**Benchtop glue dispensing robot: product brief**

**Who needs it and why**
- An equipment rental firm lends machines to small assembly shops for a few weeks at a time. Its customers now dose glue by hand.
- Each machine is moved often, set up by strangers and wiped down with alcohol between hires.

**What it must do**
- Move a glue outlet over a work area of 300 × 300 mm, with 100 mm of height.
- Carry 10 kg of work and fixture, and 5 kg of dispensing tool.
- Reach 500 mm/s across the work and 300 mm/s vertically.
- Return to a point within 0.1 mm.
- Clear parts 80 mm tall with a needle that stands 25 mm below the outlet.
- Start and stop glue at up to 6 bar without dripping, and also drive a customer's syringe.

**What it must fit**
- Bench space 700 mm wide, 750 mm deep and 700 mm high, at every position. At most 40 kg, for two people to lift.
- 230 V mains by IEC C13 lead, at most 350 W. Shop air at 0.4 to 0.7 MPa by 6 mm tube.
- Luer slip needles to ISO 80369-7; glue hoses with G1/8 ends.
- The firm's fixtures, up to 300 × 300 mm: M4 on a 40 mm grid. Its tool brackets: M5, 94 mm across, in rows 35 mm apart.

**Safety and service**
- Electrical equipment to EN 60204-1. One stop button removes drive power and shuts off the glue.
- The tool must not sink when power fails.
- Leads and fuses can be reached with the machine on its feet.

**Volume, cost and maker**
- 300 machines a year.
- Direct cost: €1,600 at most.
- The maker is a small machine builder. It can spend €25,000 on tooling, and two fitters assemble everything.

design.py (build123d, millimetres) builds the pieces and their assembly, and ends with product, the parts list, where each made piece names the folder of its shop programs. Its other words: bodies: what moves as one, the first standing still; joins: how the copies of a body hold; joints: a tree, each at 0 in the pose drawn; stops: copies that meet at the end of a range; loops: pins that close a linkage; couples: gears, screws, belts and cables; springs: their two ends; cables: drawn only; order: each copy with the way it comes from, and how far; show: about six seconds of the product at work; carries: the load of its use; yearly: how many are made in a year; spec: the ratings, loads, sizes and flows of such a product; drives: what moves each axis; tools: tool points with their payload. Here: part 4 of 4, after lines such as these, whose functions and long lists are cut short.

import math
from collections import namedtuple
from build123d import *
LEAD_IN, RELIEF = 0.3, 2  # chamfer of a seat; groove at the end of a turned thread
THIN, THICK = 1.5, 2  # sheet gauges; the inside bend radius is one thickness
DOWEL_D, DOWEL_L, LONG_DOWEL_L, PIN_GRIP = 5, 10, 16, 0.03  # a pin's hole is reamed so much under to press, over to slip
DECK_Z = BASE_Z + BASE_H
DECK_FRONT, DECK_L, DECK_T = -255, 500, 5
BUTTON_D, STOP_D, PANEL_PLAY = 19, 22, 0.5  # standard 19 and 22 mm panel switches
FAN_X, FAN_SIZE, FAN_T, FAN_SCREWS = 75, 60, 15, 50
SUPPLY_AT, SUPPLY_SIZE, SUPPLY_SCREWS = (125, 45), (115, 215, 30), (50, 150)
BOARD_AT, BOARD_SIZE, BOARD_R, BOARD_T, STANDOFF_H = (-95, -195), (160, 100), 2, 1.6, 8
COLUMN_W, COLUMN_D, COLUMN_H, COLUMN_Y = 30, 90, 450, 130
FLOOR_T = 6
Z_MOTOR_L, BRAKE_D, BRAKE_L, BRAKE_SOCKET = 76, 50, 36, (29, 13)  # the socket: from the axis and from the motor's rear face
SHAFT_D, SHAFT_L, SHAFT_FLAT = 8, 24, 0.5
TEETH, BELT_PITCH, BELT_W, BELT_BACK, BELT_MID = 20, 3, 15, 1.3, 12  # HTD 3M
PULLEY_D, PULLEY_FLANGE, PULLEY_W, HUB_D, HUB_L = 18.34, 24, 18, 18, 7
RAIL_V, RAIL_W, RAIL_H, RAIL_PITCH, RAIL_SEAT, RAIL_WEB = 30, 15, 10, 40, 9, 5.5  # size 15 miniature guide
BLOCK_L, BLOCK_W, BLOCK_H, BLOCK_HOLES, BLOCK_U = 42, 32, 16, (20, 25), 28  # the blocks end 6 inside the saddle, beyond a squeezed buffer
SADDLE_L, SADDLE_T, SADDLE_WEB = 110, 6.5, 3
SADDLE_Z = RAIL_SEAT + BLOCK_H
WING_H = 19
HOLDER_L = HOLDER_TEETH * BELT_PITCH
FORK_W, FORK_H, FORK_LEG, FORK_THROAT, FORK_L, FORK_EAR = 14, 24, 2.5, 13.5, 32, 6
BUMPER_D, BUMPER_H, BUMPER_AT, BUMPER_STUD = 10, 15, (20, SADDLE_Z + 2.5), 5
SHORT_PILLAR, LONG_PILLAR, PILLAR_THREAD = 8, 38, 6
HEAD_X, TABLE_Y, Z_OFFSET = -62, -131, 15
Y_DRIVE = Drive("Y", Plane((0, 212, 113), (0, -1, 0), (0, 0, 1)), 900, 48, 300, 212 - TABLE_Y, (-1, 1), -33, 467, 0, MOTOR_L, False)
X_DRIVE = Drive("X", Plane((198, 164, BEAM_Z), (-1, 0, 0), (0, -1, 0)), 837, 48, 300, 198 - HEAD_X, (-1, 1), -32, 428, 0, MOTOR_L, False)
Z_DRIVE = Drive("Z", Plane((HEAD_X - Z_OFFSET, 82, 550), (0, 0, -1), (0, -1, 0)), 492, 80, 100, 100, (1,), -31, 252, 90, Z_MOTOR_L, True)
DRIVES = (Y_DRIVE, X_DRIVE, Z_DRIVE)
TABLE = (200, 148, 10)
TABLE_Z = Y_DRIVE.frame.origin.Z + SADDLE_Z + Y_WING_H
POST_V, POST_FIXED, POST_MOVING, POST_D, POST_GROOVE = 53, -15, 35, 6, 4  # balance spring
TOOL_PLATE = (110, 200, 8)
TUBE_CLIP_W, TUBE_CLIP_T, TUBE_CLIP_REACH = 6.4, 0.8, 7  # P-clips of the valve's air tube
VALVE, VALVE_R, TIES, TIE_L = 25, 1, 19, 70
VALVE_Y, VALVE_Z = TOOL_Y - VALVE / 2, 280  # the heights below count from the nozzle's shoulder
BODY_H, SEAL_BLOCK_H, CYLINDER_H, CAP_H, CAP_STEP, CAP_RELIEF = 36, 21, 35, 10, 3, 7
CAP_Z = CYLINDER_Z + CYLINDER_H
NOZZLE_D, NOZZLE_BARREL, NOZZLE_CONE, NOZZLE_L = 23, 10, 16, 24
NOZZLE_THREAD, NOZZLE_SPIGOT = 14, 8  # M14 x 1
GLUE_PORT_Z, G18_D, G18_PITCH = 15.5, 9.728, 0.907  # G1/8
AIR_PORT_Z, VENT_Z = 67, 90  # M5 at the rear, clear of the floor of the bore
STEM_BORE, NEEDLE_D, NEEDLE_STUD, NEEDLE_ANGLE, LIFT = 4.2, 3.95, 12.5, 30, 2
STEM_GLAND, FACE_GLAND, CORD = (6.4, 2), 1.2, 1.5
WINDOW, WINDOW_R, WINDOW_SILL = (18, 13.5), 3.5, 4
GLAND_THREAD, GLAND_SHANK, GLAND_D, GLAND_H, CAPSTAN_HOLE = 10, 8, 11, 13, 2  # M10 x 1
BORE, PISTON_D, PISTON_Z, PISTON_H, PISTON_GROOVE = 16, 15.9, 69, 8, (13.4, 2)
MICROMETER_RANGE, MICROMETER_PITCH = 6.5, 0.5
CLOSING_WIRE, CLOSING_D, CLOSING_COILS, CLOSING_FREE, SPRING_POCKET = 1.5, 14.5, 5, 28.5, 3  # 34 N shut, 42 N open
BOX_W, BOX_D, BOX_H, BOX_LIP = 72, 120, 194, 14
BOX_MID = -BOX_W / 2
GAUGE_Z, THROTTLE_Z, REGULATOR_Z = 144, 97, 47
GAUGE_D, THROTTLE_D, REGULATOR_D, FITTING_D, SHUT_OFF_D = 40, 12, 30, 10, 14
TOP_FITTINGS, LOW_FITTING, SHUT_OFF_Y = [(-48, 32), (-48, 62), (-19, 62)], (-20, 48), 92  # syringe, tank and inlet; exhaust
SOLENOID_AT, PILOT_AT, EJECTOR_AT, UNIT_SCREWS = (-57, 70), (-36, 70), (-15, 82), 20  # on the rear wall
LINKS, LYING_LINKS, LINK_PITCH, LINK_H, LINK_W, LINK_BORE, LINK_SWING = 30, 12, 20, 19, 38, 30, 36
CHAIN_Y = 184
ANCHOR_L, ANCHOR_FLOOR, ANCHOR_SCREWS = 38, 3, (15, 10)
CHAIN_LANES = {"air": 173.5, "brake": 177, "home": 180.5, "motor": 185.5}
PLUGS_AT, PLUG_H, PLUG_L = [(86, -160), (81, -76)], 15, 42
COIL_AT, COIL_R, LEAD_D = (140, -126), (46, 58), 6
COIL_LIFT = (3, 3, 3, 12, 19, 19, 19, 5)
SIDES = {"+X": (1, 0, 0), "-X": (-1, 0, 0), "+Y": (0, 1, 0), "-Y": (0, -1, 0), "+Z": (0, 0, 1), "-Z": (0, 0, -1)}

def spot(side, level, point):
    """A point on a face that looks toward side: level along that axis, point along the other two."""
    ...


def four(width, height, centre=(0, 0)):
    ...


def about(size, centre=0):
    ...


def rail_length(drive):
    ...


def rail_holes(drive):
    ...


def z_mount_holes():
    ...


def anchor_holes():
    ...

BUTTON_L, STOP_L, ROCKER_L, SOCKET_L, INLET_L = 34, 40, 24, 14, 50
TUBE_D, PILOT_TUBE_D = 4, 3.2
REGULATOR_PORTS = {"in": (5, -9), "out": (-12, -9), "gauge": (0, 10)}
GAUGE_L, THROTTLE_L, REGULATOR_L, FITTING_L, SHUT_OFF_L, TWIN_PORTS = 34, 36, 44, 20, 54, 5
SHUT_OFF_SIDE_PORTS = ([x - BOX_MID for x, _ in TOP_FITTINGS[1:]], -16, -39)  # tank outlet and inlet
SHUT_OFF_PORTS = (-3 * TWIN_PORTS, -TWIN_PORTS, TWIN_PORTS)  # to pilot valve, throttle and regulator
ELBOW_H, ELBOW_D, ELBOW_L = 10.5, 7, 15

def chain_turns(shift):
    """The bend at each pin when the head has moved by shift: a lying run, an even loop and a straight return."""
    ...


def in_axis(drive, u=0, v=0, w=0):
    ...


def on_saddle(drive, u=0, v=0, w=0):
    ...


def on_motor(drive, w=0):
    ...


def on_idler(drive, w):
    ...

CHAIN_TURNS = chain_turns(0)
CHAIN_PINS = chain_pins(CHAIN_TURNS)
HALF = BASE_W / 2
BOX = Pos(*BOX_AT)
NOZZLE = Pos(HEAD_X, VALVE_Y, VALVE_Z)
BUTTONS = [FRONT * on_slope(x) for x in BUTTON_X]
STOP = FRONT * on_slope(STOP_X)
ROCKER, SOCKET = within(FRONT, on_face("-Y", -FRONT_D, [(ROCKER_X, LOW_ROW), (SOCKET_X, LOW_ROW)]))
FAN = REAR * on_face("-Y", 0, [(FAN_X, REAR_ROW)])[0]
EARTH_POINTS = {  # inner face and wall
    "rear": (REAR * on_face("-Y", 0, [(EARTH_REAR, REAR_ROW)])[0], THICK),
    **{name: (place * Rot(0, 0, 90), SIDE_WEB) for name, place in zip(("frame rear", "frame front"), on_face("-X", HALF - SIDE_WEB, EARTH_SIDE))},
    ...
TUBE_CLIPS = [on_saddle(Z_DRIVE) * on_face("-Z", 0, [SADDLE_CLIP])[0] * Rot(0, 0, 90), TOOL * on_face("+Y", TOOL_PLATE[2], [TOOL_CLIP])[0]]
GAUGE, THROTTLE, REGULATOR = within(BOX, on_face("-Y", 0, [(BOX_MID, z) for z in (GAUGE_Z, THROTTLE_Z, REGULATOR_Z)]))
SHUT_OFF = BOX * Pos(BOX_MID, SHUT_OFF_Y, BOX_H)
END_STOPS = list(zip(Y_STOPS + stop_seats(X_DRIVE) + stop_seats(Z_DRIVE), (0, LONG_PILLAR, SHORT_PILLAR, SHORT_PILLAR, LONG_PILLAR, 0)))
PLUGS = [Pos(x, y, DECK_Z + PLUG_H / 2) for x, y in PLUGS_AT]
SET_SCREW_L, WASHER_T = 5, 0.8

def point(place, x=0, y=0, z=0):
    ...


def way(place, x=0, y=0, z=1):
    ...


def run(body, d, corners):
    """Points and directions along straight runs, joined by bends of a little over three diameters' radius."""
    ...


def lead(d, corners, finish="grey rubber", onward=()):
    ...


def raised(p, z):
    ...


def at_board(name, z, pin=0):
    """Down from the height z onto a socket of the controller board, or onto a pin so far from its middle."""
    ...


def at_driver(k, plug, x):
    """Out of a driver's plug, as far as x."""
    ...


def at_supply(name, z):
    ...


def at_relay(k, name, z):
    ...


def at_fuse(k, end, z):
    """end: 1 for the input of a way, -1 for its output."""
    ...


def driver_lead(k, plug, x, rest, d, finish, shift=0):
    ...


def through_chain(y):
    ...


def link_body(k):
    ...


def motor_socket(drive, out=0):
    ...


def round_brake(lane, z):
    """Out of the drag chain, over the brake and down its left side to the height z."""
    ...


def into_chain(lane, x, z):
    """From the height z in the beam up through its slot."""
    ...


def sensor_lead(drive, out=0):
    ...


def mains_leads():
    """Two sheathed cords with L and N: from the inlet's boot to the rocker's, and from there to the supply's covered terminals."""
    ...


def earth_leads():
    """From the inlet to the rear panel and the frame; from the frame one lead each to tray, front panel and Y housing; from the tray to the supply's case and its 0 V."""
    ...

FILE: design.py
def base_leads():
    leads = [lead(3.6, [*at_supply("24V drives", 82)[::-1], *at_relay(1, "in", 82)], "red rubber"),
             lead(3.6, [*at_relay(1, "out", 82)[::-1], *at_relay(0, "in", 82)], "red rubber"),
             lead(3.6, [*at_relay(0, "out", 92)[::-1], *at_fuse(1, 1, 92)], "red rubber"),
             lead(3.6, [*at_supply("24V logic", 62)[::-1], *at_fuse(3, 1, 62)], "red rubber"),
             lead(2.4, [*at_fuse(3, -1, 60)[::-1], (100, -153, 60), *at_board("power", 60, -2)], "red rubber"),
             lead(2.4, [*at_supply("0V logic", 56)[::-1], (140, -80, 56), (140, -153, 56), *at_board("power", 56, 2)], "black rubber"),
             lead(3.5, [*at_relay(0, "control", 80)[::-1], *at_board("relay 1", 80)]),
             lead(3.5, [*at_relay(1, "control", 89)[::-1], *at_board("relay 2", 89)])]
    for k, drive in enumerate(DRIVES):
        leads.append(driver_lead(k, "power", -134, at_fuse(k, -1, 78 + 3 * k), 2.4, "red rubber", -2.5))
        leads.append(driver_lead(k, "power", -134, at_supply("0V drives", 66 + 3 * k), 2.4, "black rubber", 2.5))
        leads.append(driver_lead(k, "signal", -144 - 5 * k, at_board("drive " + drive.name, (76, 81, 89)[k]), 4, "grey rubber"))
    contacts = [STOP * Pos(x, 0, 0) for x in (-4, 4)]
    for place, length, name in zip(BUTTONS + contacts, [BUTTON_L] * 3 + [STOP_L] * 2, ("dispense", "reset", "start", "stop input", "stop loop")):
        behind = point(place, z=-length - 12)
        leads.append(lead(3, [point(place, z=-length), behind, (behind[0] - 25, -240, behind[2]), *at_board(name, behind[2])]))
    socket, fan = point(SOCKET, z=-SOCKET_L), point(FAN, -FAN_SIZE / 2, -10, FAN_T / 2)
    leads.append(lead(4, [socket, (socket[0], -285, socket[2]), *at_board("pendant", 52)]))
    for z, pin, colour in ((fan[2], -1, "red rubber"), (fan[2] + 4, 1, "black rubber")):
        leads.append(lead(1.6, [raised(fan, z), (fan[0] - 9, fan[1], z), (fan[0] - 9, 150, z), (-20, 60, z), (-20, -138, z), *at_board("fan", z, pin)], colour))
    leads.append(lead(3, [sensor_lead(Y_DRIVE), raised(sensor_lead(Y_DRIVE), 92), *at_board("home Y", 92)]))
    leads.append(driver_lead(0, "motor", -160, [(-60, 145, 86), motor_socket(Y_DRIVE, 32), motor_socket(Y_DRIVE)], 6, "black rubber"))
    return leads


def in_box(*corners):
    return [point(BOX, *c) for c in corners]


def gantry_leads():
    """Through the left base side and up the left column; for the head on through the beam and the drag chain."""
    thick_x, thin_x, axis = -HALF - 16, -HALF - 9.5, Z_DRIVE.frame.origin
    z_motor, z_sensor, under = motor_socket(Z_DRIVE, 21), sensor_lead(Z_DRIVE, 18), axis.Z - BRAKE_SOCKET[0]

    def thick_riser(k, x, y, high):
        return [*at_driver(k, "motor", x), (x, y, 63), (thick_x, y, 63), (thick_x, *high)]

    def thin_riser(name, x, y, z, high):
        return [*at_board(name, z)[::-1], (x, -110, z), (x, y, z), (thin_x, y, z), (thin_x, *high)]

    def to_head(d, riser, lane, x, on_head, finish="grey rubber"):
        return lead(d, [*riser, *into_chain(lane, x, riser[-1][2])], finish, through_chain(CHAIN_LANES[lane]) + run("head", d, on_head))

    def to_coil(at):
        x, z = at
        return [(x, 78, z + 15), (x, BOX_D - THIN - 30, z + 15)]

    return [
        lead(6, [*thick_riser(1, -182, 171.5, (180.5, 421)), (-220, 180.5, 421), (-180, 190, 419), motor_socket(X_DRIVE, 60), motor_socket(X_DRIVE)], "black rubber"),
        lead(3, [*thin_riser("home X", -196, 175, 71, (183, 415)), (-226, 183, 415), (-190, 176, 406), sensor_lead(X_DRIVE, 18), sensor_lead(X_DRIVE)]),
        to_head(6, thick_riser(2, -172, 178.5, (187, 426)), "motor", -202,
                [*round_brake("motor", under - 2), (-60, CHAIN_LANES["motor"], under - 2), (z_motor[0], 189, z_motor[2]), z_motor, motor_socket(Z_DRIVE)], "black rubber"),
        to_head(3, thin_riser("home Z", -192, 178.3, 71, (186.5, 415)), "home", -196, [*round_brake("home", 511), (-95, 150, 511), raised(z_sensor, 517), z_sensor, sensor_lead(Z_DRIVE)]),
        to_head(3, thin_riser("brake", -200, 171.7, 71, (175.8, 421)), "brake", -196, [*round_brake("brake", under), (axis.X, CHAIN_LANES["brake"], under)]),
        lead(3, [*thin_riser("solenoid", -188, 181.6, 69.5, (191.5, 330)), (-248, 191.5, 385), (-248, 191.5, 414), *in_box((-18, 95.5, 133), (-18, 66, 122), (-52, 64, 116), (-57, 72, 104), *to_coil(SOLENOID_AT))]),
        lead(3, [*thin_riser("pilot", -204, 168.4, 69.5, (167, 110)), (-251.5, 167, 160), (-251.5, 194.5, 330), (-248, 194.5, 385), (-248, 194.5, 414.5), *in_box((-22, 99, 133), (-26, 90, 116), (-36, 78, 106), *to_coil(PILOT_AT))]),
    ]


def air_tubes():
    """Behind the shut-off valve the line air (0.4 to 0.7 MPa) divides in four. Regulator, gauge and solenoid press the glue of a syringe: shot by shot,
    or steadily while it feeds the needle valve. Throttle and vacuum generator suck back on that syringe alone. The pilot solenoid works the needle valve
    at line pressure and vents through its own silencer. The last outlet is for a glue tank, which has its own regulator and is no part of the robot."""
    syringe, tank, inlet = [(x, y, BOX_H - FITTING_L) for x, y in TOP_FITTINGS]
    port = {name: (BOX_MID + x, REGULATOR_L, REGULATOR_Z + z) for name, (x, z) in REGULATOR_PORTS.items()}
    outer, left, right = (BOX_MID + x for x in SHUT_OFF_PORTS)
    feed, low, wall = BOX_H + SHUT_OFF_SIDE_PORTS[2], BOX_H - SHUT_OFF_L, BOX_D - THIN
    (sx, sz), (px, pz), (ex, ez) = SOLENOID_AT, PILOT_AT, EJECTOR_AT
    routes = [
        *[[top, raised(top, feed), (top[0], SHUT_OFF_Y + SHUT_OFF_SIDE_PORTS[1], feed)] for top in (inlet, tank)],
        [(right, SHUT_OFF_Y, low), (right, SHUT_OFF_Y, 132), (right, 68, 108), (right, 68, port["in"][2]), port["in"]],
        [(left, SHUT_OFF_Y, low), (left, SHUT_OFF_Y, THROTTLE_Z), (left, THROTTLE_L, THROTTLE_Z)],
        [(outer, SHUT_OFF_Y, low), (outer, SHUT_OFF_Y, 125), (-48, 76, 95), (-48, 76, 80), (px, 76, pz - 24), (px, wall - 28, pz - 24)],
        [port["gauge"], (BOX_MID, 58, port["gauge"][2]), (BOX_MID, 58, GAUGE_Z), (BOX_MID, GAUGE_L, GAUGE_Z)],
        [port["out"], (port["out"][0], 54, port["out"][2]), (sx, 80, sz - 24), (sx, wall - 28, sz - 24)],
        [(sx, wall - 15, sz + 36), (sx, wall - 15, 122), (sx, syringe[1], 122), raised(syringe, 162), syringe],
        [(right, THROTTLE_L, THROTTLE_Z), (right, 46, THROTTLE_Z), (ex, 82, ez + 15), (ex, wall - 23, ez + 15)],
        [(ex, wall - 9, ez - 28), (ex, wall - 9, 18), (sx, wall - 9, 18), (sx, wall - 9, sz - 36)],
        [(ex, wall - 23, ez - 15), (ex, 80, ez - 15), (*LOW_FITTING, ez - 15), (*LOW_FITTING, FITTING_L)],
    ]
    return [lead(TUBE_D, in_box(*corners), "blue plastic") for corners in routes]


def pilot_tube():
    """From the pilot solenoid through the chain to the Z module, where a loop takes up the stroke.
    Between its two clips it leaves the housing close under the saddle's end, clear of the bottom cap.
    A bight behind the tool plate lets the valve come forward until a finger reaches the elbow's collet."""
    (px, pz), py, d = PILOT_AT, BOX_D - THIN - 15, PILOT_TUBE_D
    hole_u, hole_v = z_mount_holes()[2]
    port_u, port_w = Z_DRIVE.frame.origin.Z - VALVE_Z - AIR_PORT_Z - ELBOW_L, SADDLE_Z + WING_H + TOOL_PLATE[2] - ELBOW_H

    def in_z(*corners):
        return [point(in_axis(Z_DRIVE, *c)) for c in corners]

    def through_clip(clip, *stations):
        return [raised(point(clip, TUBE_CLIP_REACH, 0, d / 2 + TUBE_CLIP_T), Z_DRIVE.frame.origin.Z - u) for u in stations]

    bight = [(u, v, port_w) for u, v in ((212, -6.3), (160, -6.3), (160, Z_OFFSET), (port_u, Z_OFFSET))]
    on_head = run("head", d, [*round_brake("air", 516), *in_z((39, hole_v, -20), (hole_u, hole_v, -20), (hole_u, hole_v, 9), (140, -14, 3), (130, -14, 3))])
    on_slide = run("slide", d, [*through_clip(TUBE_CLIPS[0], 130, 162), *through_clip(TUBE_CLIPS[1], 163.5, 212), *in_z(*bight)])
    on_frame = in_box((px, py, pz + 36), (px, py, 136.5), (-14, 98, 136.5))
    return lead(d, [*on_frame, (-245, 192, 417.5), (-220, 191, 417), *into_chain("air", -190 - d, 416)], "black plastic", through_chain(CHAIN_LANES["air"]) + on_head + on_slide)


def pendant_lead():
    (cx, cy), (rx, ry), marks = COIL_AT, COIL_R, []
    for k in range(19):
        angle, grow = math.radians(45 * k - 45), 0.8 + 0.25 * math.sin(k * math.pi / 18)
        z = DECK_Z + COIL_LIFT[k % 8] + LEAD_D * min(max((k - 5) / 8, 0), 1)
        marks.append(["frame", [cx + rx * grow * math.cos(angle), cy + ry * grow * math.sin(angle), z], [-rx * math.sin(angle), ry * math.cos(angle), 0]])
    ends = [["frame", point(plug, PLUG_L), [sign, 0, 0]] for plug, sign in zip(PLUGS, (1, -1))]
    return {"d": LEAD_D, "finish": "#e07b28 rubber", "through": [ends[0], *marks, ends[1]]}


# ================================================================ pieces
SILVER, BLASTED, BLACK = "#c9cbcc anodised aluminium", "#bfc0c0 anodised aluminium", "#1c1c1e plastic"
PROFILE, PLATE, SHEET, STEEL, STAINLESS = "aluminium 6063-T6", "aluminium 6061-T6", "aluminium 5052-H32", "steel DC01", "stainless steel 303"


def made(material, finish, *names, **more):
    return {name: {"folder": name.lower().replace(" ", "_"), "material": material, "finish": finish, **more} for name in names}


def standard(size, finish, *names):
    return {name: {"bought": size, "finish": finish} for name in names}


def unit(bought, *parts):
    """A bought unit from its parts: name, material, finish, grams and threads."""
    return {name: {"bought": bought, "material": material, "finish": finish, **({"grams": grams} if grams else {}), **({"threads": threads} if threads else {})}
            for name, material, finish, grams, *threads in parts}


def thread(male, d, pitch, span, at=(0, 0), axis="+Z"):
    return {"male": male, "d": d, "pitch": pitch, "from": spot(axis, span[0], at), "to": spot(axis, span[1], at)}


def pillar(name, length):
    return unit(f"hexagon spacer M4 x {length}, male and female",
                (name, "steel", "zinc steel", None, thread(True, 4, 0.7, (0, -BUMPER_STUD)), thread(False, 4, 0.7, (length, length - PILLAR_THREAD))))


WALL_THREADS = [thread(False, 3, 0.5, (0, -6), (0, z), "+Y") for z in about(UNIT_SCREWS)]
PIECES = {
    **made(PROFILE, SILVER, "Left side", "Right side", "Front panel", "Left column", "Right column", "Y housing", "Beam", "Z housing",
           "Y saddle", "X saddle", "Y cover", "X cover", "Z cover"),
    **made(PLATE, BLASTED, "Cross member", "Table", "Tool plate", "Z saddle", "Z top cap", "Z bottom cap", "Y end block", "Fork", "Belt holder", "Valve mount"),
    **made(SHEET, SILVER, "Deck plate", "Left cheek", "Right cheek", "Left strip", "Right strip", "Column cap", "Y end plate"),
    **made(STEEL, "#c9cbcc paint", "Rear panel", "Tray", "X motor hood", "Z motor hood"),
    **made(STEEL, "#e2e4e6 paint", "Air box", "Air box lid"),
    **made(STEEL, "zinc steel", "Home flag", "Pressure plate"),
    **made(PLATE, "#232324 anodised aluminium", "Seal block", "Air cylinder", "Valve cap"),
    **made(STAINLESS, "stainless steel", "Fluid body", threads=[thread(False, NOZZLE_THREAD, 1, (FACE_GLAND, NOZZLE_SPIGOT + 1.5))]),
    **made(STAINLESS, "stainless steel", "Nozzle", threads=[thread(True, NOZZLE_THREAD, 1, (RELIEF, NOZZLE_SPIGOT))]),
    **made("stainless steel 420", "stainless steel", "Needle", threads=[thread(True, 3, 0.5, (RELIEF, NEEDLE_STUD))]),
    **made(STAINLESS, "stainless steel", "Spring post", threads=[thread(True, 4, 0.7, (-RELIEF, -FLOOR_T))]),
    **made(STAINLESS, "stainless steel", "Gland nut", threads=[thread(True, GLAND_THREAD, 1, (GLAND_SHANK - RELIEF, 0))]),
    **made("stainless steel 304", "stainless steel", "Flange plate"),
    **made("brass C360", "brass", "Piston", threads=[thread(False, 3, 0.5, (0, PISTON_H))]),
    **made("acetal (POM)", "white plastic", "Guide bush", "Valve seat"),
    **made("spring steel", "steel", "Balance spring"),
    **made("stainless steel 304", "stainless steel", "Closing spring"),
    **made("FR4", "green plastic", "Controller board"),

    **standard("ISO4762 M3x6", "blackened steel", "Block screw"),
    **standard("ISO4762 M3x8", "blackened steel", "Sensor screw", "Holder screw"),
    **standard("ISO4762 M3x12", "blackened steel", "Rail screw", "Z cap screw"),
    **standard("ISO4762 M3x30", "blackened steel", "Mount screw", "Valve screw"),
    **standard(f"ISO4762 M3x{TIE_L}", "stainless steel", "Tie screw"),
    **standard("ISO4762 M4x12", "blackened steel", "Motor screw", "Fork screw"),
    **standard("ISO4762 M4x20", "blackened steel", "End block screw", "Y tension screw", "Z tension screw"),
    **standard("ISO4762 M4x25", "blackened steel", "X tension screw"),
    **standard("ISO4762 M5x12", "blackened steel", "Tool plate screw"),
    **standard("ISO4762 M5x12", "stainless steel", "Table screw"),
    **standard("ISO4762 M5x16", "blackened steel", "Head bolt"),
    **standard("ISO4762 M5x18", "blackened steel", "Y housing screw"),
    **standard("ISO4762 M5x20", "blackened steel", "Frame screw", "Foot screw"),
    **standard("ISO4762 M6x16", "blackened steel", "Column bolt"),
    **standard("ISO7380 M3x6", "stainless steel", "Flag screw", "X hood screw", "Z hood screw", "Board screw", "Chain head screw", "Lid screw", "Unit screw", "Tie mount screw",
               "Tube clip screw"),
    **standard("ISO7380 M4x5", "stainless steel", "Supply screw"),  # the supply takes 3 mm of screw at most
    **standard("ISO7380 M4x8", "stainless steel", "Air box screw"),
    **standard("ISO7380 M4x10", "stainless steel", "Cheek screw", "Front screw", "Rear screw", "Tray screw", "Column cap screw", "Clip screw"),
    **standard("ISO7380 M4x12", "stainless steel", "Deck screw"),
    **standard("ISO7380 M3x8", "stainless steel", "Chain foot screw"),
    **standard("ISO7045 M3x8", "stainless steel", "Y cover screw"),
    **standard("ISO7045 M3x10", "stainless steel", "X cover screw", "Z cover screw", "Inlet screw"),
    **standard("ISO10511 M3", "zinc steel", "Inlet nut", "Fan nut", "Ear nut"),
    **standard("ISO7089 M4", "zinc steel", "Fork washer"),
    **standard("CLINCH M3", "zinc steel", "Lid nut"),
    **standard("STUD M3x10", "zinc steel", "Ear stud"),
    **standard("STUD M3x25", "zinc steel", "Fan stud"),
    **standard("ISO7045 M4x10", "stainless steel", "End plate screw"),
    **standard(f"ISO4026 M4x{SET_SCREW_L}", "blackened steel", "Pulley set screw", "Belt set screw"),
    **standard("ISO4032 M3", "stainless steel", "Piston nut"),
    **standard("ISO4032 M4", "zinc steel", "Earth nut"),
    **standard(f"ISO2338 5x{DOWEL_L}", "steel", "Column dowel", "Beam dowel", "Head dowel", "Table dowel", "Tool plate dowel"),
    **standard(f"ISO2338 5x{LONG_DOWEL_L}", "steel", "Frame dowel", "Y housing dowel"),
    **standard("ISO2338 2.5x8", "stainless steel", "Valve dowel"),
    **standard(f"ISO2338 5x{FORK_H}", "steel", "Idler pin"),
    **standard("STUD M4x12", "zinc steel", "Earth stud"),
    **standard(f"STANDOFF M3x{STANDOFF_H}", "zinc steel", "Standoff"),
    **standard("BEARING 695", "steel", "Bearing inner ring", "Bearing outer ring"),
    **unit("ORING 4x1.5", ("Stem seal", "rubber FKM", "green rubber", None)),
    **unit("ORING 13x1.5", ("Piston seal", "rubber FKM", "green rubber", None)),
    **unit("ORING 15x1.5", ("Nozzle seal", "rubber FKM", "green rubber", None)),
    **unit("shim washer 5 x 7 x 0.5", ("Shim", "stainless steel 304", "steel", None)),
    **unit("spacer sleeve 5 x 7 x 10", ("Spacer", "stainless steel 304", "steel", None)),
    **unit("rubber foot 32 x 23 with steel washer", ("Foot", "rubber", "black rubber", None)),
    **unit("polyurethane buffer 10 x 15 with steel stud M4 x 5", ("Bumper", "TPU", "yellow plastic", 3, thread(True, 4, 0.7, (0, -BUMPER_STUD)))),
    **pillar("Short pillar", SHORT_PILLAR), **pillar("Long pillar", LONG_PILLAR),

    **unit("stepper motor NEMA 23, 56 long, 1.2 N m, 3 A", ("Motor stator", "steel", "black paint", 530), ("Motor rotor", "steel", "steel", 190)),
    **unit("stepper motor NEMA 23, 76 long, 2 N m, 3 A, with power-off brake 1.5 N m, 24 V 4 W", ("Z motor stator", "steel", "black paint", 1150), ("Z motor rotor", "steel", "steel", 320)),
    **unit("timing pulley HTD 3M, 20 teeth, bore 8", ("Pulley", PLATE, "aluminium", None, *[thread(False, 4, 0.7, (HUB_D / 2, SHAFT_D / 2), (0, -HUB_L / 2), a) for a in ("+X", "+Y")])),
    **unit("toothed idler pulley HTD 3M, 20 teeth, for two 695 bearings", ("Idler", PLATE, "aluminium", None)),
    **{f"{d.name} belt": {"bought": f"open-ended timing belt HTD 3M-{BELT_W}, cut to {d.belt // BELT_PITCH} teeth", "material": "rubber CR", "finish": "black rubber"} for d in DRIVES},
    **unit("linear guide MGN15C", ("Long rail", "steel", "steel", None), ("Short rail", "steel", "steel", None),
           ("Guide block", "steel", "steel", 59, *[thread(False, 3, 0.5, (BLOCK_H, BLOCK_H - 4), p) for p in four(*BLOCK_HOLES)])),
    **unit("slotted photo sensor 5-24 V NPN with three-core lead", ("Home sensor", "PC", BLACK, None)),
    **unit("drag chain 15 x 30, pitch 20, ends with tie combs, the moving one with brass M3 bushes", ("Chain link", "PA6", BLACK, None), ("Chain foot", "PA6", BLACK, None),
           ("Chain head", "PA6", BLACK, None, *[thread(False, 3, 0.5, (-LINK_H / 2, ANCHOR_FLOOR - LINK_H / 2), p) for p in anchor_holes()])),

    **unit("power supply LRS-350-24, 230 V to 24 V 14.6 A 350 W", ("Power supply", PLATE, "aluminium", 760, *[thread(False, 4, 0.7, (0, 5), p) for p in four(*SUPPLY_SCREWS)])),
    **unit("stepper driver DM542, 20-50 V 4.2 A", ("Stepper driver", PLATE, "black paint", 280)),
    **unit("relay with force-guided contacts on screw socket, coil 24 V 0.8 W, make contact 10 A, break contact for monitoring", ("Stop relay", "PBT-GF30 V0", BLACK, 90)),
    **unit("blade fuse block 32 V 30 A, four ways, with fuses 3 x 5 A and 2 A", ("Fuse block", "PBT-GF30 V0", BLACK, 60)),
    **unit("insulating boot for KCD4 rocker", ("Rocker boot", "silicone", "black rubber", None)),
    **unit("insulating boot for IEC C14 filter", ("Inlet boot", "silicone", "black rubber", None)),
    **unit("nylon P-clip 6 mm", ("Cord clip", "PA6", "white plastic", None)),
    **unit("mains inlet IEC C14 250 V 6 A with fuse T4A and filter", ("Mains inlet", "PA6 V0", BLACK, 60)),
    **unit("fan 60 x 15, 24 V 2 W", ("Fan frame", "PBT-GF30", BLACK, 25), ("Fan wheel", "PBT-GF30", BLACK, 12)),
    **unit("toothed lock washer DIN 6798 A4.3", ("Toothed washer", "spring steel", "zinc steel", None), ("Deck washer", "spring steel", "zinc steel", None)),
    **unit("rubber grommet 25 x 22, for a wall of 11", ("Base grommet", "rubber EPDM", "black rubber", None)),
    **unit("rubber grommet 25 x 22", ("Beam grommet", "rubber EPDM", "black rubber", None)),
    **unit("rubber grommet 14 x 11", ("Box grommet", "rubber EPDM", "black rubber", None)),
    **unit("rubber grommet 9.5 x 6.5", ("Head grommet", "rubber EPDM", "black rubber", None)),
    **unit("twin ring terminal M4", ("Earth lug", "copper", "tin", None)),
    **unit("rocker switch KCD4, two poles, lit, 250 V 16 A", ("Rocker frame", "PA6 V0", BLACK, 14), ("Rocker", "PC V0", "red plastic", None)),
    **unit("panel connector DE-9, male", ("Dsub socket", "steel", "nickel", 9)),
    **unit("D-sub jack post, M3 x 6 to 4-40", ("Jack post", "brass", "nickel", None, thread(True, 3, 0.5, (0, -6)))),
    **unit("push button switch 19 mm, 24 V 2 A", ("Button body", "stainless steel 304", "chrome", 22, thread(True, BUTTON_D, 1, (0, -14))),
           ("Button cap", "stainless steel 304", "stainless steel", 4)),
    **unit("panel nut M19 x 1", ("Button nut", "brass", "nickel", None, thread(False, BUTTON_D, 1, (0, 3)))),
    **unit("emergency stop switch 22 mm, 2 NC, 24 V 3 A, twist release", ("Stop body", "PA6", "#d9a514 plastic", 25, thread(True, STOP_D, 1, (0, -14))),
           ("Stop mushroom", "PC", "#b3121f plastic", None)),
    **unit("panel nut M22 x 1", ("Stop nut", "PA6", BLACK, None, thread(False, STOP_D, 1, (0, 5)))),

    **unit("panel pressure gauge 40 mm, 0-1 MPa", ("Gauge case", "steel", "chrome", 70, thread(True, GAUGE_D, 1, (0, 8 - GAUGE_L))),
           ("Gauge dial", SHEET, "#dfe3ea paint", None), ("Gauge pointer", SHEET, "black paint", None), ("Gauge glass", "glass", "clear", None)),
    **unit("ring nut M40 x 1", ("Gauge ring", "PA6", BLACK, None, thread(False, GAUGE_D, 1, (0, 6)))),
    **unit("panel throttle valve, 4 mm ports", ("Throttle", "brass", "nickel", 45, thread(True, THROTTLE_D, 1, (-THIN, 4.5))), ("Throttle knob", "ABS", BLACK, None)),
    **unit("panel nut M12 x 1", ("Throttle nut", "brass", "nickel", None, thread(False, THROTTLE_D, 1, (0, 3)))),
    **unit("pressure regulator 0.05-0.85 MPa, locking knob", ("Regulator", "zinc", "black paint", 160, thread(True, REGULATOR_D, 1.5, (-THIN, 8))), ("Regulator knob", "acetal (POM)", BLACK, None)),
    **unit("ring nut M30 x 1.5", ("Regulator ring", "acetal (POM)", BLACK, None, thread(False, REGULATOR_D, 1.5, (0, 6)))),
    **unit("push-pull hand valve 3/2 with detent", ("Shut off valve", PLATE, "aluminium", 85, thread(True, SHUT_OFF_D, 1, (-THIN, 13))),
           ("Shut off stem", STAINLESS, "stainless steel", None), ("Shut off knob", "ABS", BLACK, None)),
    **unit("ring nut M14 x 1", ("Shut off ring", PLATE, "black paint", None, thread(False, SHUT_OFF_D, 1, (0, 13)))),
    **unit("bulkhead push-in fitting 6 to 4 mm", ("Bulkhead fitting", "brass", "nickel", None, thread(True, FITTING_D, 1, (0, -10))), ("Fitting collet", "acetal (POM)", BLACK, None)),
    **unit("self-sealing bulkhead push-in fitting 6 to 4 mm", ("Outlet fitting", "brass", "nickel", None, thread(True, FITTING_D, 1, (0, -10))),
           ("Outlet collet", "acetal (POM)", BLACK, None)),
    **unit("panel nut M10 x 1", ("Fitting nut", "brass", "nickel", None, thread(False, FITTING_D, 1, (0, 3)))),
    **unit("solenoid valve 3/2, 24 V 3 W", ("Solenoid valve", PLATE, "aluminium", 95, *WALL_THREADS)),
    **unit("solenoid valve 3/2 with exhaust silencer, 24 V 3 W", ("Pilot solenoid valve", PLATE, "aluminium", 95, *WALL_THREADS)),
    **unit("vacuum generator, nozzle 0.5", ("Vacuum generator", PLATE, "black paint", 35, *WALL_THREADS)),
    **unit("cable tie mount with M3 insert", ("Tie mount", "PA6", "white plastic", None, thread(False, 3, 0.5, (0, 5)))),
    **unit("nylon P-clip 3.2 mm", ("Tube clip", "PA6", "white plastic", None)),
    **unit("swivel push-in elbow M5 for 3.2 mm tube", ("Air elbow", "brass", "nickel", None, thread(True, 5, 0.8, (0, -4)))),
    **unit("micrometer head 0-6.5 mm with spindle lock", ("Micrometer sleeve", "steel", "stainless steel", None, thread(True, 8, 0.75, (0, -7)), thread(False, 5, 0.5, (28, 16))),
           ("Micrometer thimble", "steel", "stainless steel", None, thread(True, 5, 0.5, (31, 12)))),

    **unit("teach pendant, 31 keys, colour screen", ("Pendant back", "ABS", "#d9702a plastic", 130), ("Pendant front", "ABS", BLACK, None),
           ("Pendant keys", "PC", "#d5dde6 plastic", 60), ("Pendant screen", "glass", "#3a3c3c plastic", None), ("Pendant socket", "steel", "nickel", None)),
    **unit("pendant lead with moulded DE-9 plugs", ("Lead plug", "PVC", "#e07b28 plastic", None), ("Plug shell", "steel", "nickel", 3)),
}
PIECES["Seal block"]["threads"] = [thread(False, GLAND_THREAD, 1, (0, WINDOW_SILL))]
PIECES["Z housing"]["threads"] = [thread(False, 4, 0.7, (0, -FLOOR_T), (POST_FIXED, POST_V))]
PIECES["Z saddle"]["threads"] = [thread(False, 4, 0.7, (0, SADDLE_T), (POST_MOVING, POST_V))]


# ================================================================ order of assembly
UP, DOWN, LEFT, RIGHT, AHEAD, BEHIND = (SIDES[s] for s in ("+Z", "-Z", "-X", "+X", "-Y", "+Y"))
PER_DRIVE = {"Motor screw": (4, 4, 4), "Rail screw": [len(rail_holes(d)) for d in DRIVES], "Guide block": (4, 4, 2), "Block screw": (16, 16, 8),
             **dict.fromkeys(("Pulley set screw", "Bearing inner ring", "Bearing outer ring", "Shim", "Fork screw", "Fork washer",
                              "Sensor screw", "Holder screw", "Flag screw"), (2, 2, 2))}


def copies(name, last, first=1):
    return [f"{name}-{k}" for k in range(first, last + 1)]


def one(*names):
    return [f"{name}-1" for name in names]


def of(drive, *names):
    """The copies of shared drive pieces that belong to one axis."""
    k, found = "YXZ".index(drive.name), []
    for name in names:
        counts = PER_DRIVE.get(name, (1, 1, 1))
        found += copies(name, sum(counts[:k + 1]), sum(counts[:k]) + 1)
    return found


def motor_of(drive):
    """Stator and rotor."""
    return one("Z motor stator", "Z motor rotor") if drive.brake else of(drive, "Motor stator", "Motor rotor")


def put(names, side=None, travel=40):
    return {"put": names, **({"from": list(side), "travel": travel} if side else {})}


def group(name, steps, side, travel):
    return [{"group": name, "steps": steps}, put(["@" + name], side, travel)]


def axis_ways(drive):
    """Toward the saddle, toward the motor's side of the floor, toward the idler, toward the motor."""
    return [way(in_axis(drive), *w) for w in (UP, DOWN, RIGHT, LEFT)]


def module(d, housing, rails, side, travel, *fittings):
    """An axis is built on the bench. The belt is clamped in its holder before the rails stand in the key's way."""
    above, below, far, near = axis_ways(d)
    inner, outer, set_screws, blocks = of(d, "Bearing inner ring"), of(d, "Bearing outer ring"), of(d, "Pulley set screw"), of(d, "Guide block")
    return [
        {"group": f"{d.name} motor", "steps": [put(motor_of(d)), put(of(d, "Pulley"), above),
                                               put(set_screws[:1], way(on_motor(d), *RIGHT)), put(set_screws[1:], way(on_motor(d), *BEHIND))]},
        {"group": f"{d.name} idler", "steps": [put(of(d, "Idler")), put([inner[0], outer[0]], below), put(of(d, "Spacer"), above), put([inner[1], outer[1]], above)]},
        {"group": f"{d.name} fork", "steps": [put(of(d, "Fork")), put([f"@{d.name} idler"], near), put(of(d, "Shim"), near), put(of(d, "Idler pin"), above)]},
        *group(f"{d.name} module", [
            put(one(housing)), *fittings, put([f"@{d.name} motor"], below, 100), put(of(d, "Motor screw"), below, 120),
            put(of(d, "Home sensor"), above), put(of(d, "Sensor screw"), above), put([f"@{d.name} fork"], above),
            put(of(d, "Fork washer"), above), put(of(d, "Fork screw"), above),
            {"put": one(f"{d.name} belt"), "in_place": "threaded"},  # one end goes through the fork's throat, the other round the pulley
            put(of(d, "Belt holder"), above), put(of(d, "Pressure plate"), far, HOLDER_L + 4),
            put(of(d, "Belt set screw"), way(in_axis(d), *BEHIND), 10), put(rails, above), put(of(d, "Rail screw"), above),
            put(blocks[::2], near, rail_length(d) + 80), put(blocks[1::2], far, rail_length(d))], side, travel),
    ]


def saddle(d, *more):
    """The belt is tensioned, then the saddle comes down on the blocks and the belt holder."""
    above, below, far, _ = axis_ways(d)
    steps = [put(one(f"{d.name} saddle")), put(of(d, "Home flag"), below), put(of(d, "Flag screw"), below), *more]
    return [put(one(f"{d.name} tension screw"), far, 60), *group(f"{d.name} carriage", steps, above, 60), put(of(d, "Block screw", "Holder screw"), above)]


def with_stop(carrier, k, side, *pillars):
    """A piece that closes an axis gets its buffer on the bench."""
    inward = way(END_STOPS[k - 1][0])
    return group(f"end {k}", [put([carrier]), *[put([name], inward) for name in (*pillars, f"Bumper-{k}")]], side, 40)


def earthing(name):
    """The toothed washer bites into the bare pad; the lug lies on it."""
    k, inward = list(EARTH_POINTS).index(name) + 1, way(EARTH_POINTS[name][0])
    return [put([f"Earth stud-{k}"], [-c for c in inward], 20), *[put([f"{part}-{k}"], inward, 15) for part in ("Toothed washer", "Earth lug", "Earth nut")]]


def deck_hatch(k, hand):
    """It comes from behind, between Y module and column, and drops onto its ledges."""
    return {"put": [f"Deck plate-{k}"], "path": [[0, 0, DECK_T + 0.5], [hand * 22, 0, 0], [0, DECK_L + 20, 0]]}


# Set screws, and all screws of motors, rails, forks and saddles, go in with medium threadlocker; the belt's set screws at 0.5 N m.
SLOPE_OUT, SLOPE_IN = way(STOP), way(STOP, z=-1)
ORDER = [
    put(one("Left side")), put(copies("Cross member", 2), RIGHT), put(one("Right side"), RIGHT), put(copies("Frame dowel", 4), DOWN), put(copies("Frame screw", 8), DOWN),
    *earthing("frame rear"), *earthing("frame front"), put(copies("Cord clip", 3), DOWN), put(copies("Clip screw", 3), DOWN),
    *module(Y_DRIVE, "Y housing", copies("Long rail", 2), UP, 100, put(copies("Y housing dowel", 2), UP), *earthing("housing")), put(copies("Y housing screw", 4), DOWN),
    *with_stop("Y end block-1", 1, UP), *with_stop("Y end block-2", 2, UP, "Long pillar-1"), put(copies("End block screw", 4), UP), *saddle(Y_DRIVE, put(copies("Table dowel", 2), UP)),

    put(one("Left cheek", "Right cheek"), AHEAD), put(copies("Cheek screw", 4), AHEAD),
    *group("front", [put(one("Front panel")), *earthing("front"),
                     *[put([f"Button body-{k}", f"Button cap-{k}"], SLOPE_OUT) for k in (1, 2, 3)], put(copies("Button nut", 3), SLOPE_IN),
                     put(one("Stop body", "Stop mushroom"), SLOPE_OUT, 50), put(one("Stop nut"), SLOPE_IN), put(one("Rocker frame", "Rocker"), AHEAD),
                     put(one("Rocker boot"), BEHIND), put(one("Dsub socket"), AHEAD), put(copies("Jack post", 2), AHEAD)], AHEAD, 90),
    put(copies("Front screw", 3), LEFT), put(copies("Front screw", 6, 4), RIGHT),
    *group("rear", [put(one("Rear panel")), put(copies("Fan stud", 4), BEHIND), *earthing("rear"), put(one("Mains inlet"), BEHIND, 60), put(copies("Inlet screw", 2), BEHIND),
                    put(copies("Inlet nut", 2), AHEAD, 60), put(one("Inlet boot"), AHEAD), put(one("Fan frame", "Fan wheel"), AHEAD), put(copies("Fan nut", 4), AHEAD)], BEHIND, 70),
    put(copies("Rear screw", 4), BEHIND),
    *group("electrics", [put(one("Tray")), put(copies("Standoff", 6) + copies("Ear stud", 12), DOWN), *earthing("tray"),
                         put(one("Power supply", "Fuse block") + copies("Stop relay", 2) + copies("Stepper driver", 3), UP), put(copies("Supply screw", 4), DOWN), put(copies("Ear nut", 12), UP),
                         put(one("Controller board"), UP), put(copies("Board screw", 6), UP)], DOWN, 60),
    put(copies("Tray screw", 6), DOWN), put(copies("Foot", 4), DOWN), put(copies("Foot screw", 4), DOWN),

    # The gantry's leads are drawn through the left column while its top is open, and through the beam before it is pushed home.
    put(copies("Column dowel", 2), LEFT), put(copies("Column dowel", 4, 3), RIGHT), *with_stop("Left column-1", 4, LEFT, "Short pillar-2"),
    put(one("Base grommet", "Beam grommet"), RIGHT, 20), put(copies("Column bolt", 4), LEFT, 50),
    *module(X_DRIVE, "Beam", copies("Long rail", 4, 3), RIGHT, 40, put(copies("Beam dowel", 2), LEFT), put(copies("Beam dowel", 4, 3), RIGHT)),
    put(copies("Column bolt", 8, 5), LEFT, 50),
    *with_stop("Right column-1", 3, RIGHT, "Short pillar-1"), put(copies("Column bolt", 16, 9), RIGHT, 50), *saddle(X_DRIVE, put(copies("Head dowel", 2), AHEAD)),
    put(one("X cover"), AHEAD), put(copies("X cover screw", 4), AHEAD), put(one("X motor hood"), BEHIND), put(copies("X hood screw", 4), BEHIND),
    put(copies("Column cap", 2), DOWN, 15), put(copies("Column cap screw", 4), DOWN, 15), put(one("Left strip", "Right strip"), UP, COLUMN_H + 10),
    put(copies("Column cap", 4, 3), UP), put(copies("Column cap screw", 8, 5), UP),

    *module(Z_DRIVE, "Z housing", one("Short rail"), AHEAD, 60), put(copies("Head bolt", 4), AHEAD, 80), put(one("Spring post", "Head grommet"), AHEAD),
    *with_stop("Z top cap-1", 5, UP, "Long pillar-2"), put(copies("Z cap screw", 3), UP), *with_stop("Z bottom cap-1", 6, DOWN), put(copies("Z cap screw", 6, 4), DOWN),
    put(one("Balance spring"), AHEAD), *saddle(Z_DRIVE, put(["Spring post-2"], BEHIND), put(copies("Tool plate dowel", 2), AHEAD),
                                               put(["Tube clip-1"], BEHIND), put(["Tube clip screw-1"], BEHIND)),
    put(one("Z cover"), AHEAD), put(copies("Z cover screw", 4), AHEAD),
    *group("hood", [put(one("Z motor hood")), put(one("Chain head"), RIGHT, 80), put(copies("Chain head screw", 2), UP)], BEHIND, 100),
    put(copies("Z hood screw", 2), UP), put(copies("Z hood screw", 4, 3), BEHIND),
    put(one("Chain foot"), UP), put(copies("Chain foot screw", 2), UP),
    *[{"put": [name], "in_place": "opened"} for name in copies("Chain link", LINKS)],  # each link is sprung over its neighbour's pins

    {"group": "nozzle", "steps": [put(one("Nozzle")), put(one("Valve seat"), UP), put(one("Guide bush"), UP), put(one("Nozzle seal"), UP)]},
    {"group": "needle", "steps": [put(one("Needle")), put(one("Piston"), UP), put(one("Piston nut"), UP), put(one("Piston seal"), UP)]},
    {"group": "yoke", "steps": [put(one("Seal block")), {"put": one("Gland nut"), "path": [[0, 0, THICK + WINDOW_SILL + 0.2], [0, -30, 0]]}]},
    {"group": "valve", "steps": [
        put(one("Fluid body")), put(copies("Valve dowel", 2), UP), put(["@nozzle"], DOWN), put(["Stem seal-1"], UP), put(one("Flange plate"), UP), put(["@yoke"], UP),
        put(["Stem seal-2"], UP), put(one("Air cylinder"), UP), put(["@needle"], UP, 120), put(one("Closing spring"), UP), put(one("Valve cap"), UP),
        put(copies("Tie screw", 4), UP, 80), put(one("Micrometer sleeve", "Micrometer thimble"), UP), put(one("Air elbow"), BEHIND)]},
    *group("tool", [put(one("Tool plate")), put(one("Valve mount"), DOWN), put(copies("Mount screw", 2), DOWN),
                    put(["Tube clip-2"], BEHIND), put(["Tube clip screw-2"], BEHIND)], AHEAD, 40),
    put(copies("Tool plate screw", 4), AHEAD), put(["@valve"], AHEAD), put(copies("Valve screw", 2), AHEAD),

    *group("air", [
        put(one("Air box")), *[{"put": [nut], "path": [[5, 0, 0], [0, 0, 15 * (-1) ** k], [-40, 0, 0]]} for k, nut in enumerate(copies("Lid nut", 4))],
        {"put": one("Tie mount"), "path": [[0, 0, 30], [-90, 0, 0]]}, put(one("Tie mount screw"), RIGHT),
        *[put([f"Outlet fitting-{k}", f"Outlet collet-{k}"], UP) for k in (1, 2)],
        *[put([f"Bulkhead fitting-{k}", f"Fitting collet-{k}"], side) for k, side in enumerate((UP, DOWN), 1)],
        put(copies("Fitting nut", 3), DOWN), put(["Fitting nut-4"], UP),
        {"put": one("Shut off valve", "Shut off stem"), "path": [[0, 0, -50], [-80, 0, 0]]}, put(one("Shut off ring"), UP), put(one("Shut off knob"), UP),
        put(one("Gauge case", "Gauge dial", "Gauge pointer", "Gauge glass"), AHEAD, 50), put(one("Gauge ring"), BEHIND, 35),
        put(one("Throttle"), BEHIND, 20), put(one("Throttle nut"), AHEAD), put(one("Throttle knob"), AHEAD),
        put(one("Regulator", "Regulator knob"), BEHIND, 35), put(one("Regulator ring"), AHEAD),
        put(one("Vacuum generator"), LEFT, 80), put(one("Pilot solenoid valve"), LEFT, 60), put(one("Solenoid valve"), LEFT), put(copies("Unit screw", 6), BEHIND)], LEFT, 40),
    put(copies("Air box screw", 2) + one("Box grommet"), LEFT, 90), put(one("Air box lid"), LEFT), put(copies("Lid screw", 4), LEFT),

    deck_hatch(1, -1), deck_hatch(2, 1), put(copies("Deck washer", 8), UP), put(copies("Deck screw", 8), UP),
    put(["Y end plate-1"], BEHIND), put(copies("End plate screw", 2), BEHIND), put(one("Y cover"), UP), put(copies("Y cover screw", 2), BEHIND),
    put(["Y end plate-2"], AHEAD), put(copies("End plate screw", 4, 3) + copies("Y cover screw", 4, 3), AHEAD),
    put(one("Table"), UP), put(copies("Table screw", 4), UP),
    put(one("Pendant back", "Pendant front", "Pendant keys", "Pendant screen", "Pendant socket"), LEFT, 60),
    *[put([f"Lead plug-{k}", f"Plug shell-{k}"], RIGHT, 60) for k in (1, 2)],
]

# ================================================================ bodies and joints
ON_HOUSING = ("Motor screw", "Fork", "Bearing inner ring", "Shim", "Spacer", "Idler pin", "Fork screw", "Fork washer", "Rail screw", "Home sensor", "Sensor screw")
ON_SADDLE = ("Guide block", "Block screw", "Belt holder", "Holder screw", "Pressure plate", "Belt set screw", "Home flag", "Flag screw")
DOWEL_SEATS = [("Y housing dowel", 2, "Y housing"), ("Beam dowel", 4, "Beam"), ("Head dowel", 2, "X saddle"), ("Table dowel", 2, "Y saddle"),
               ("Tool plate dowel", 2, "Z saddle"), ("Valve dowel", 2, "Fluid body")]
BUTTON_NAMES = ("dispense", "reset", "start")

BODIES = {
    "frame": [],
    "table": of(Y_DRIVE, *ON_SADDLE) + one("Y saddle", "Table") + copies("Table screw", 4) + copies("Table dowel", 2),
    "head": of(X_DRIVE, *ON_SADDLE) + of(Z_DRIVE, *ON_HOUSING) + copies("Head bolt", 4) + copies("Z cap screw", 6) + copies("Z cover screw", 4)
    + copies("Z hood screw", 4) + copies("Chain head screw", 2) + copies("Bumper", 6, 5) + ["Long pillar-2"] + copies("Head dowel", 2)
    + one("X saddle", "Z housing", "Z motor stator", "Short rail", "Z belt", "Z tension screw", "Z top cap", "Z bottom cap", "Z cover", "Z motor hood", "Spring post", "Balance spring", "Chain head", "Head grommet"),
    "slide": of(Z_DRIVE, *ON_SADDLE) + ["Spring post-2"] + copies("Tool plate screw", 4) + copies("Mount screw", 2) + copies("Valve screw", 2)
    + copies("Stem seal", 2) + copies("Tie screw", 4) + copies("Tool plate dowel", 2) + copies("Valve dowel", 2) + copies("Tube clip", 2) + copies("Tube clip screw", 2)
    + one("Z saddle", "Tool plate", "Valve mount", "Fluid body", "Nozzle", "Nozzle seal", "Guide bush", "Flange plate", "Seal block", "Air cylinder",
          "Valve seat", "Gland nut", "Air elbow", "Closing spring", "Valve cap", "Micrometer sleeve"),
    "needle": one("Needle", "Piston", "Piston seal", "Piston nut"),
    "thimble": one("Micrometer thimble"),
    **{f"{d.name} rotor": motor_of(d)[1:] + of(d, "Pulley", "Pulley set screw") for d in DRIVES},
    **{f"{d.name} idler": of(d, "Idler", "Bearing outer ring") for d in DRIVES},
    **{link_body(k): [f"Chain link-{k + 1}"] for k in range(LYING_LINKS, LINKS)},
    **{name: [f"Button cap-{k}"] for k, name in enumerate(BUTTON_NAMES, 1)},
    "stop": one("Stop mushroom"), "power": one("Rocker"), "fan": one("Fan wheel"), "pointer": one("Gauge pointer"),
    "pressure": one("Regulator knob"), "suck back": one("Throttle knob"), "shut off": one("Shut off stem", "Shut off knob"),
}


def joint(name, kind, on, moves, place, **more):
    return {"name": name, "type": kind, "on": on, "moves": moves, "at": point(place), "axis": way(place), **more}


def axis_joints(d, on, moves):
    """An axis counts positive toward its motor: +y, +x and +z."""
    return [joint(d.name, "slide", on, moves, on_saddle(d, 0, RAIL_V, -RAIL_SEAT) * Rot(0, -90, 0), range=[d.now - d.home - d.travel, d.now - d.home]),
            joint(f"{d.name} motor", "hinge", on, f"{d.name} rotor", on_motor(d)),
            joint(f"{d.name} idler", "hinge", on, f"{d.name} idler", on_idler(d, BELT_MID))]


def chain_pin(k):
    return Pos(CHAIN_PINS[k][0], CHAIN_Y, CHAIN_PINS[k][1]) * Rot(90, 0, 0)


JOINTS = [
    *axis_joints(Y_DRIVE, "frame", "table"), *axis_joints(X_DRIVE, "frame", "head"), *axis_joints(Z_DRIVE, "head", "slide"),
    joint("needle", "slide", "slide", "needle", NOZZLE * Pos(0, 0, PISTON_Z), range=[0, LIFT]),  # as the micrometer is set; it lifts further when that is opened
    joint("stroke", "screw", "slide", "thimble", NOZZLE * Pos(0, 0, CAP_Z + CAP_H), range=[360 * (lift - LIFT) / MICROMETER_PITCH for lift in (0, MICROMETER_RANGE)],
          pitch=MICROMETER_PITCH, holds_by=one("Micrometer sleeve", "Micrometer thimble")),
    *[joint(f"pin {k + 1}", "hinge", link_body(k - 1), link_body(k), chain_pin(k), range=[math.floor(-CHAIN_TURNS[k]) - (k > LYING_LINKS), round(LINK_SWING - CHAIN_TURNS[k])], limp=True)
      for k in range(LYING_LINKS, LINKS)],
    *[joint(name, "slide", "frame", name, place, range=[-2, 0], holds_by=[f"Button body-{k}", f"Button cap-{k}"]) for k, (name, place) in enumerate(zip(BUTTON_NAMES, BUTTONS), 1)],
    joint("stop", "slide", "frame", "stop", STOP, range=[-4, 0], holds_by=one("Stop body", "Stop mushroom")),
    joint("power", "hinge", "frame", "power", ROCKER * Rot(-90, 0, 0), range=[0, 16], holds_by=one("Rocker frame", "Rocker")),
    joint("fan", "hinge", "frame", "fan", FAN),
    joint("gauge", "hinge", "frame", "pointer", GAUGE, range=[-270, 0], holds_by="load"),
    # Both knobs end after some turns, inside their units
    joint("pressure", "hinge", "frame", "pressure", REGULATOR, holds_by=one("Regulator", "Regulator knob")),
    joint("suck back", "hinge", "frame", "suck back", THROTTLE, holds_by=one("Throttle", "Throttle knob")),
    joint("shut off", "slide", "frame", "shut off", SHUT_OFF, range=[-5, 0], holds_by=one("Shut off valve", "Shut off stem")),
]


def move_to(x, y, seconds):
    """Brings the nozzle over (x, y) of the table."""
    turns = chain_turns(x - HEAD_X)
    pins = {f"pin {k + 1}": round(turns[k] - CHAIN_TURNS[k], 2) for k in range(LYING_LINKS, LINKS) if k not in (19, 24)}
    return {"move": {"X": round(x - HEAD_X, 2), "Y": round(VALVE_Y - TABLE_Y - y, 2), **pins}, "seconds": seconds, "steady": True}


def line_to(a, b, steps, seconds):
    return [move_to(*(p + (q - p) * k / steps for p, q in zip(a, b)), seconds / steps) for k in range(1, steps + 1)]


PARK, BEAD = (HEAD_X, VALVE_Y - TABLE_Y), (80, 55)
SHOW = [
    {"move": {"start": -2}, "seconds": 0.15}, {"move": {"start": 0}, "seconds": 0.15},
    *line_to(PARK, (-BEAD[0], 0), 2, 0.7), {"move": {"Z": -80}, "seconds": 0.5}, {"move": {"needle": LIFT}, "seconds": 0.1},
    *[move_to(-BEAD[0] * math.cos(k * math.pi / 10), BEAD[1] * math.sin(k * math.pi / 10), 0.13) for k in range(1, 21)],
    {"move": {"needle": 0}, "seconds": 0.1}, {"move": {"Z": -50}, "seconds": 0.25}, *line_to((-BEAD[0], 0), (0, 0), 4, 0.4),
    {"move": {"Z": -80}, "seconds": 0.25}, {"move": {"needle": LIFT}, "seconds": 0.1}, {"move": {"needle": 0}, "seconds": 0.1},
    {"move": {"Z": 0}, "seconds": 0.5}, *line_to((0, 0), PARK, 3, 0.7),
]

product = {
    "name": "Benchtop glue dispensing robot",
    "yearly": 300,
    "pieces": PIECES,
    "bodies": BODIES,
    "joins": [
        *[[dowel, "Left side-1" if k < 2 else "Right side-1", "press"] for k, dowel in enumerate(copies("Column dowel", 4))],
        *[[dowel, side, "press"] for dowel, side in zip(copies("Frame dowel", 4), 2 * one("Left side", "Right side"))],
        *[[dowel, f"{seat}-1", "press"] for name, count, seat in DOWEL_SEATS for dowel in copies(name, count)],
        *[[part, "Tray-1", "press"] for part in copies("Standoff", 6) + copies("Ear stud", 12)],
        *[[stud, panel, "press"] for stud, panel in zip(copies("Earth stud", 6), one("Rear panel", "Right side", "Right side", "Tray", "Front panel", "Y housing"))],
        *[[stud, "Rear panel-1", "press"] for stud in copies("Fan stud", 4)], *[[nut, "Air box-1", "press"] for nut in copies("Lid nut", 4)],
        *[[*of(d, "Idler pin", "Fork"), "press"] for d in DRIVES],
        *[[ring, *of(d, "Idler"), "press"] for d in DRIVES for ring in of(d, "Bearing outer ring")],
        ["Guide bush-1", "Nozzle-1", "press"], ["Valve seat-1", "Nozzle-1", "press"], ["Rocker frame-1", "Front panel-1", "snap"],
        ["Rocker boot-1", "Rocker frame-1", "press"], ["Inlet boot-1", "Mains inlet-1", "press"],
        ["Pendant back-1", "Deck plate-1", "rests"], *[[plug, "Deck plate-2", "rests"] for plug in copies("Lead plug", 2)],
    ],
    "joints": JOINTS,
    # X, Y and Z end at the controller's limits; the buffers stand 1 to 3 beyond them, and meet the saddles' ends.
    "stops": [{"joint": "needle", "at": 0, "between": one("Needle", "Valve seat")}, {"joint": "needle", "at": LIFT, "between": one("Needle", "Micrometer thimble")}],
    "loops": [{"between": [link_body(LINKS - 1), "head"], "at": point(chain_pin(LINKS)), "axis": BEHIND}],
    "couples": [
        *[{"follows": f"{d.name} motor", "drive": d.name, "ratio": 360 / (TEETH * BELT_PITCH), "between": of(d, "Pulley", "Belt holder"), "belt": f"{d.name} belt-1"} for d in DRIVES],
        *[{"follows": f"{d.name} idler", "drive": f"{d.name} motor", "between": of(d, "Idler", "Pulley"), "belt": f"{d.name} belt-1"} for d in DRIVES],
    ],
    "springs": [
        {"copy": "Balance spring-1", "from": ["head", point(in_axis(Z_DRIVE, POST_FIXED + POST_D / 2, POST_V, SADDLE_Z / 2))],
         "to": ["slide", point(on_saddle(Z_DRIVE, POST_MOVING - POST_D / 2, POST_V, -SADDLE_Z / 2))]},
        {"copy": "Closing spring-1", "from": ["needle", point(NOZZLE, z=PISTON_Z + PISTON_H)], "to": ["slide", point(NOZZLE, z=CAP_Z + SPRING_POCKET)]},
    ],
    # On a pitch radius of 9.55: X and Y 0.8 N m running and 1.2 N m holding, Z 1.3 and 2 N m. With 5 kg, Z weighs 61 N and needs 82 N to rise at 3 m/s2;
    # its brake holds 157 N. 0.4 and 0.7 MPa under the piston.
    "drives": [*[{"joint": d.name, "by": motor_of(d), "rated": 84, "peak": 125, "speed": 500} for d in (Y_DRIVE, X_DRIVE)],
               {"joint": "Z", "by": motor_of(Z_DRIVE), "rated": 136, "peak": 209, "speed": 300, "brake": True},
               {"joint": "needle", "by": one("Air cylinder", "Piston"), "rated": 75, "peak": 130, "speed": 100}],
    "tools": [{"on": "Nozzle-1", "at": point(NOZZLE, z=-NOZZLE_L), "payload_kg": 5}, {"on": "Table-1", "at": [0, TABLE_Y, TABLE_Z + TABLE[2]], "payload_kg": 10}],
    # Rails
    #   230 V 2 A: inlet with fuse and filter, two-pole rocker, power supply; sheathed cords of 2 x 0.75 mm2, clipped along the right side, their ends in boots.
    #   Earth: studs on bare pads in rear panel, frame, tray, front panel and Y housing; the deck plates by toothed washers; the supply's case and its 0 V.
    #   24 V 14.6 A: power supply, with 2.5 mm2 as far as the fuse block and 0.75 mm2 behind it. Logic branch (0.7 A) by a 2 A fuse to the board;
    #   drive branch (7 A peak) through both stop relays in series, then by a 5 A fuse to each driver.
    #   5 V 1 A and 3.3 V 0.2 A: regulators on the board, for driver inputs, sensors and pendant, and for the processor.
    # Loads
    #   Y motor 3 A: driver 1 (4.2 A), four cores of 0.75 mm2 in the base. X motor: driver 2, by left column and beam. Z motor: driver 3, on through the drag chain.
    #   Z brake 0.17 A: transistor at the socket "brake", two cores beside the Z motor's lead; it is lifted only while the Z driver is enabled.
    #   Drivers: step, direction and enable from the sockets "drive X, Y, Z". Home sensors: sockets "home X, Y, Z", three cores each, beside the motor leads.
    #   Solenoids, 0.13 A each: transistors at the sockets "solenoid" and "pilot", by the left column. Fan 0.08 A: socket "fan". Buttons and pendant: the front row of sockets.
    #   Stop button: one closed contact feeds both relay coils, brake and both solenoids, so that it cuts drives and glue and sets the brake; the other goes to an input. No encoders.
    #   Stop relays: four cores each, for coil and break contact. The coils get current through a latch on the board, which the stop contact feeds;
    #   the reset button sets it through both break contacts in series, so a stuck relay keeps the drives off.
    "cables": [*mains_leads(), *earth_leads(), *base_leads(), *gantry_leads(), *air_tubes(), pilot_tube(), pendant_lead()],
    "order": ORDER,
    "show": SHOW,
    "carries": [{"on": ["Table-1"], "newtons": 100}, {"on": ["Tool plate-1"], "newtons": 50}],
    "spec": {
        "grams": 35000,
        "volts": 230, "watts": 350,
        "flows": [{"of": "glue", "bar": 6, "in": point(NOZZLE, VALVE / 2 - 0.5, 0, GLUE_PORT_Z), "out": point(NOZZLE, z=1 - NOZZLE_L),
                   "open": {"needle": LIFT}, "shut": {"needle": 0}, "bore": 1}],
    },
}
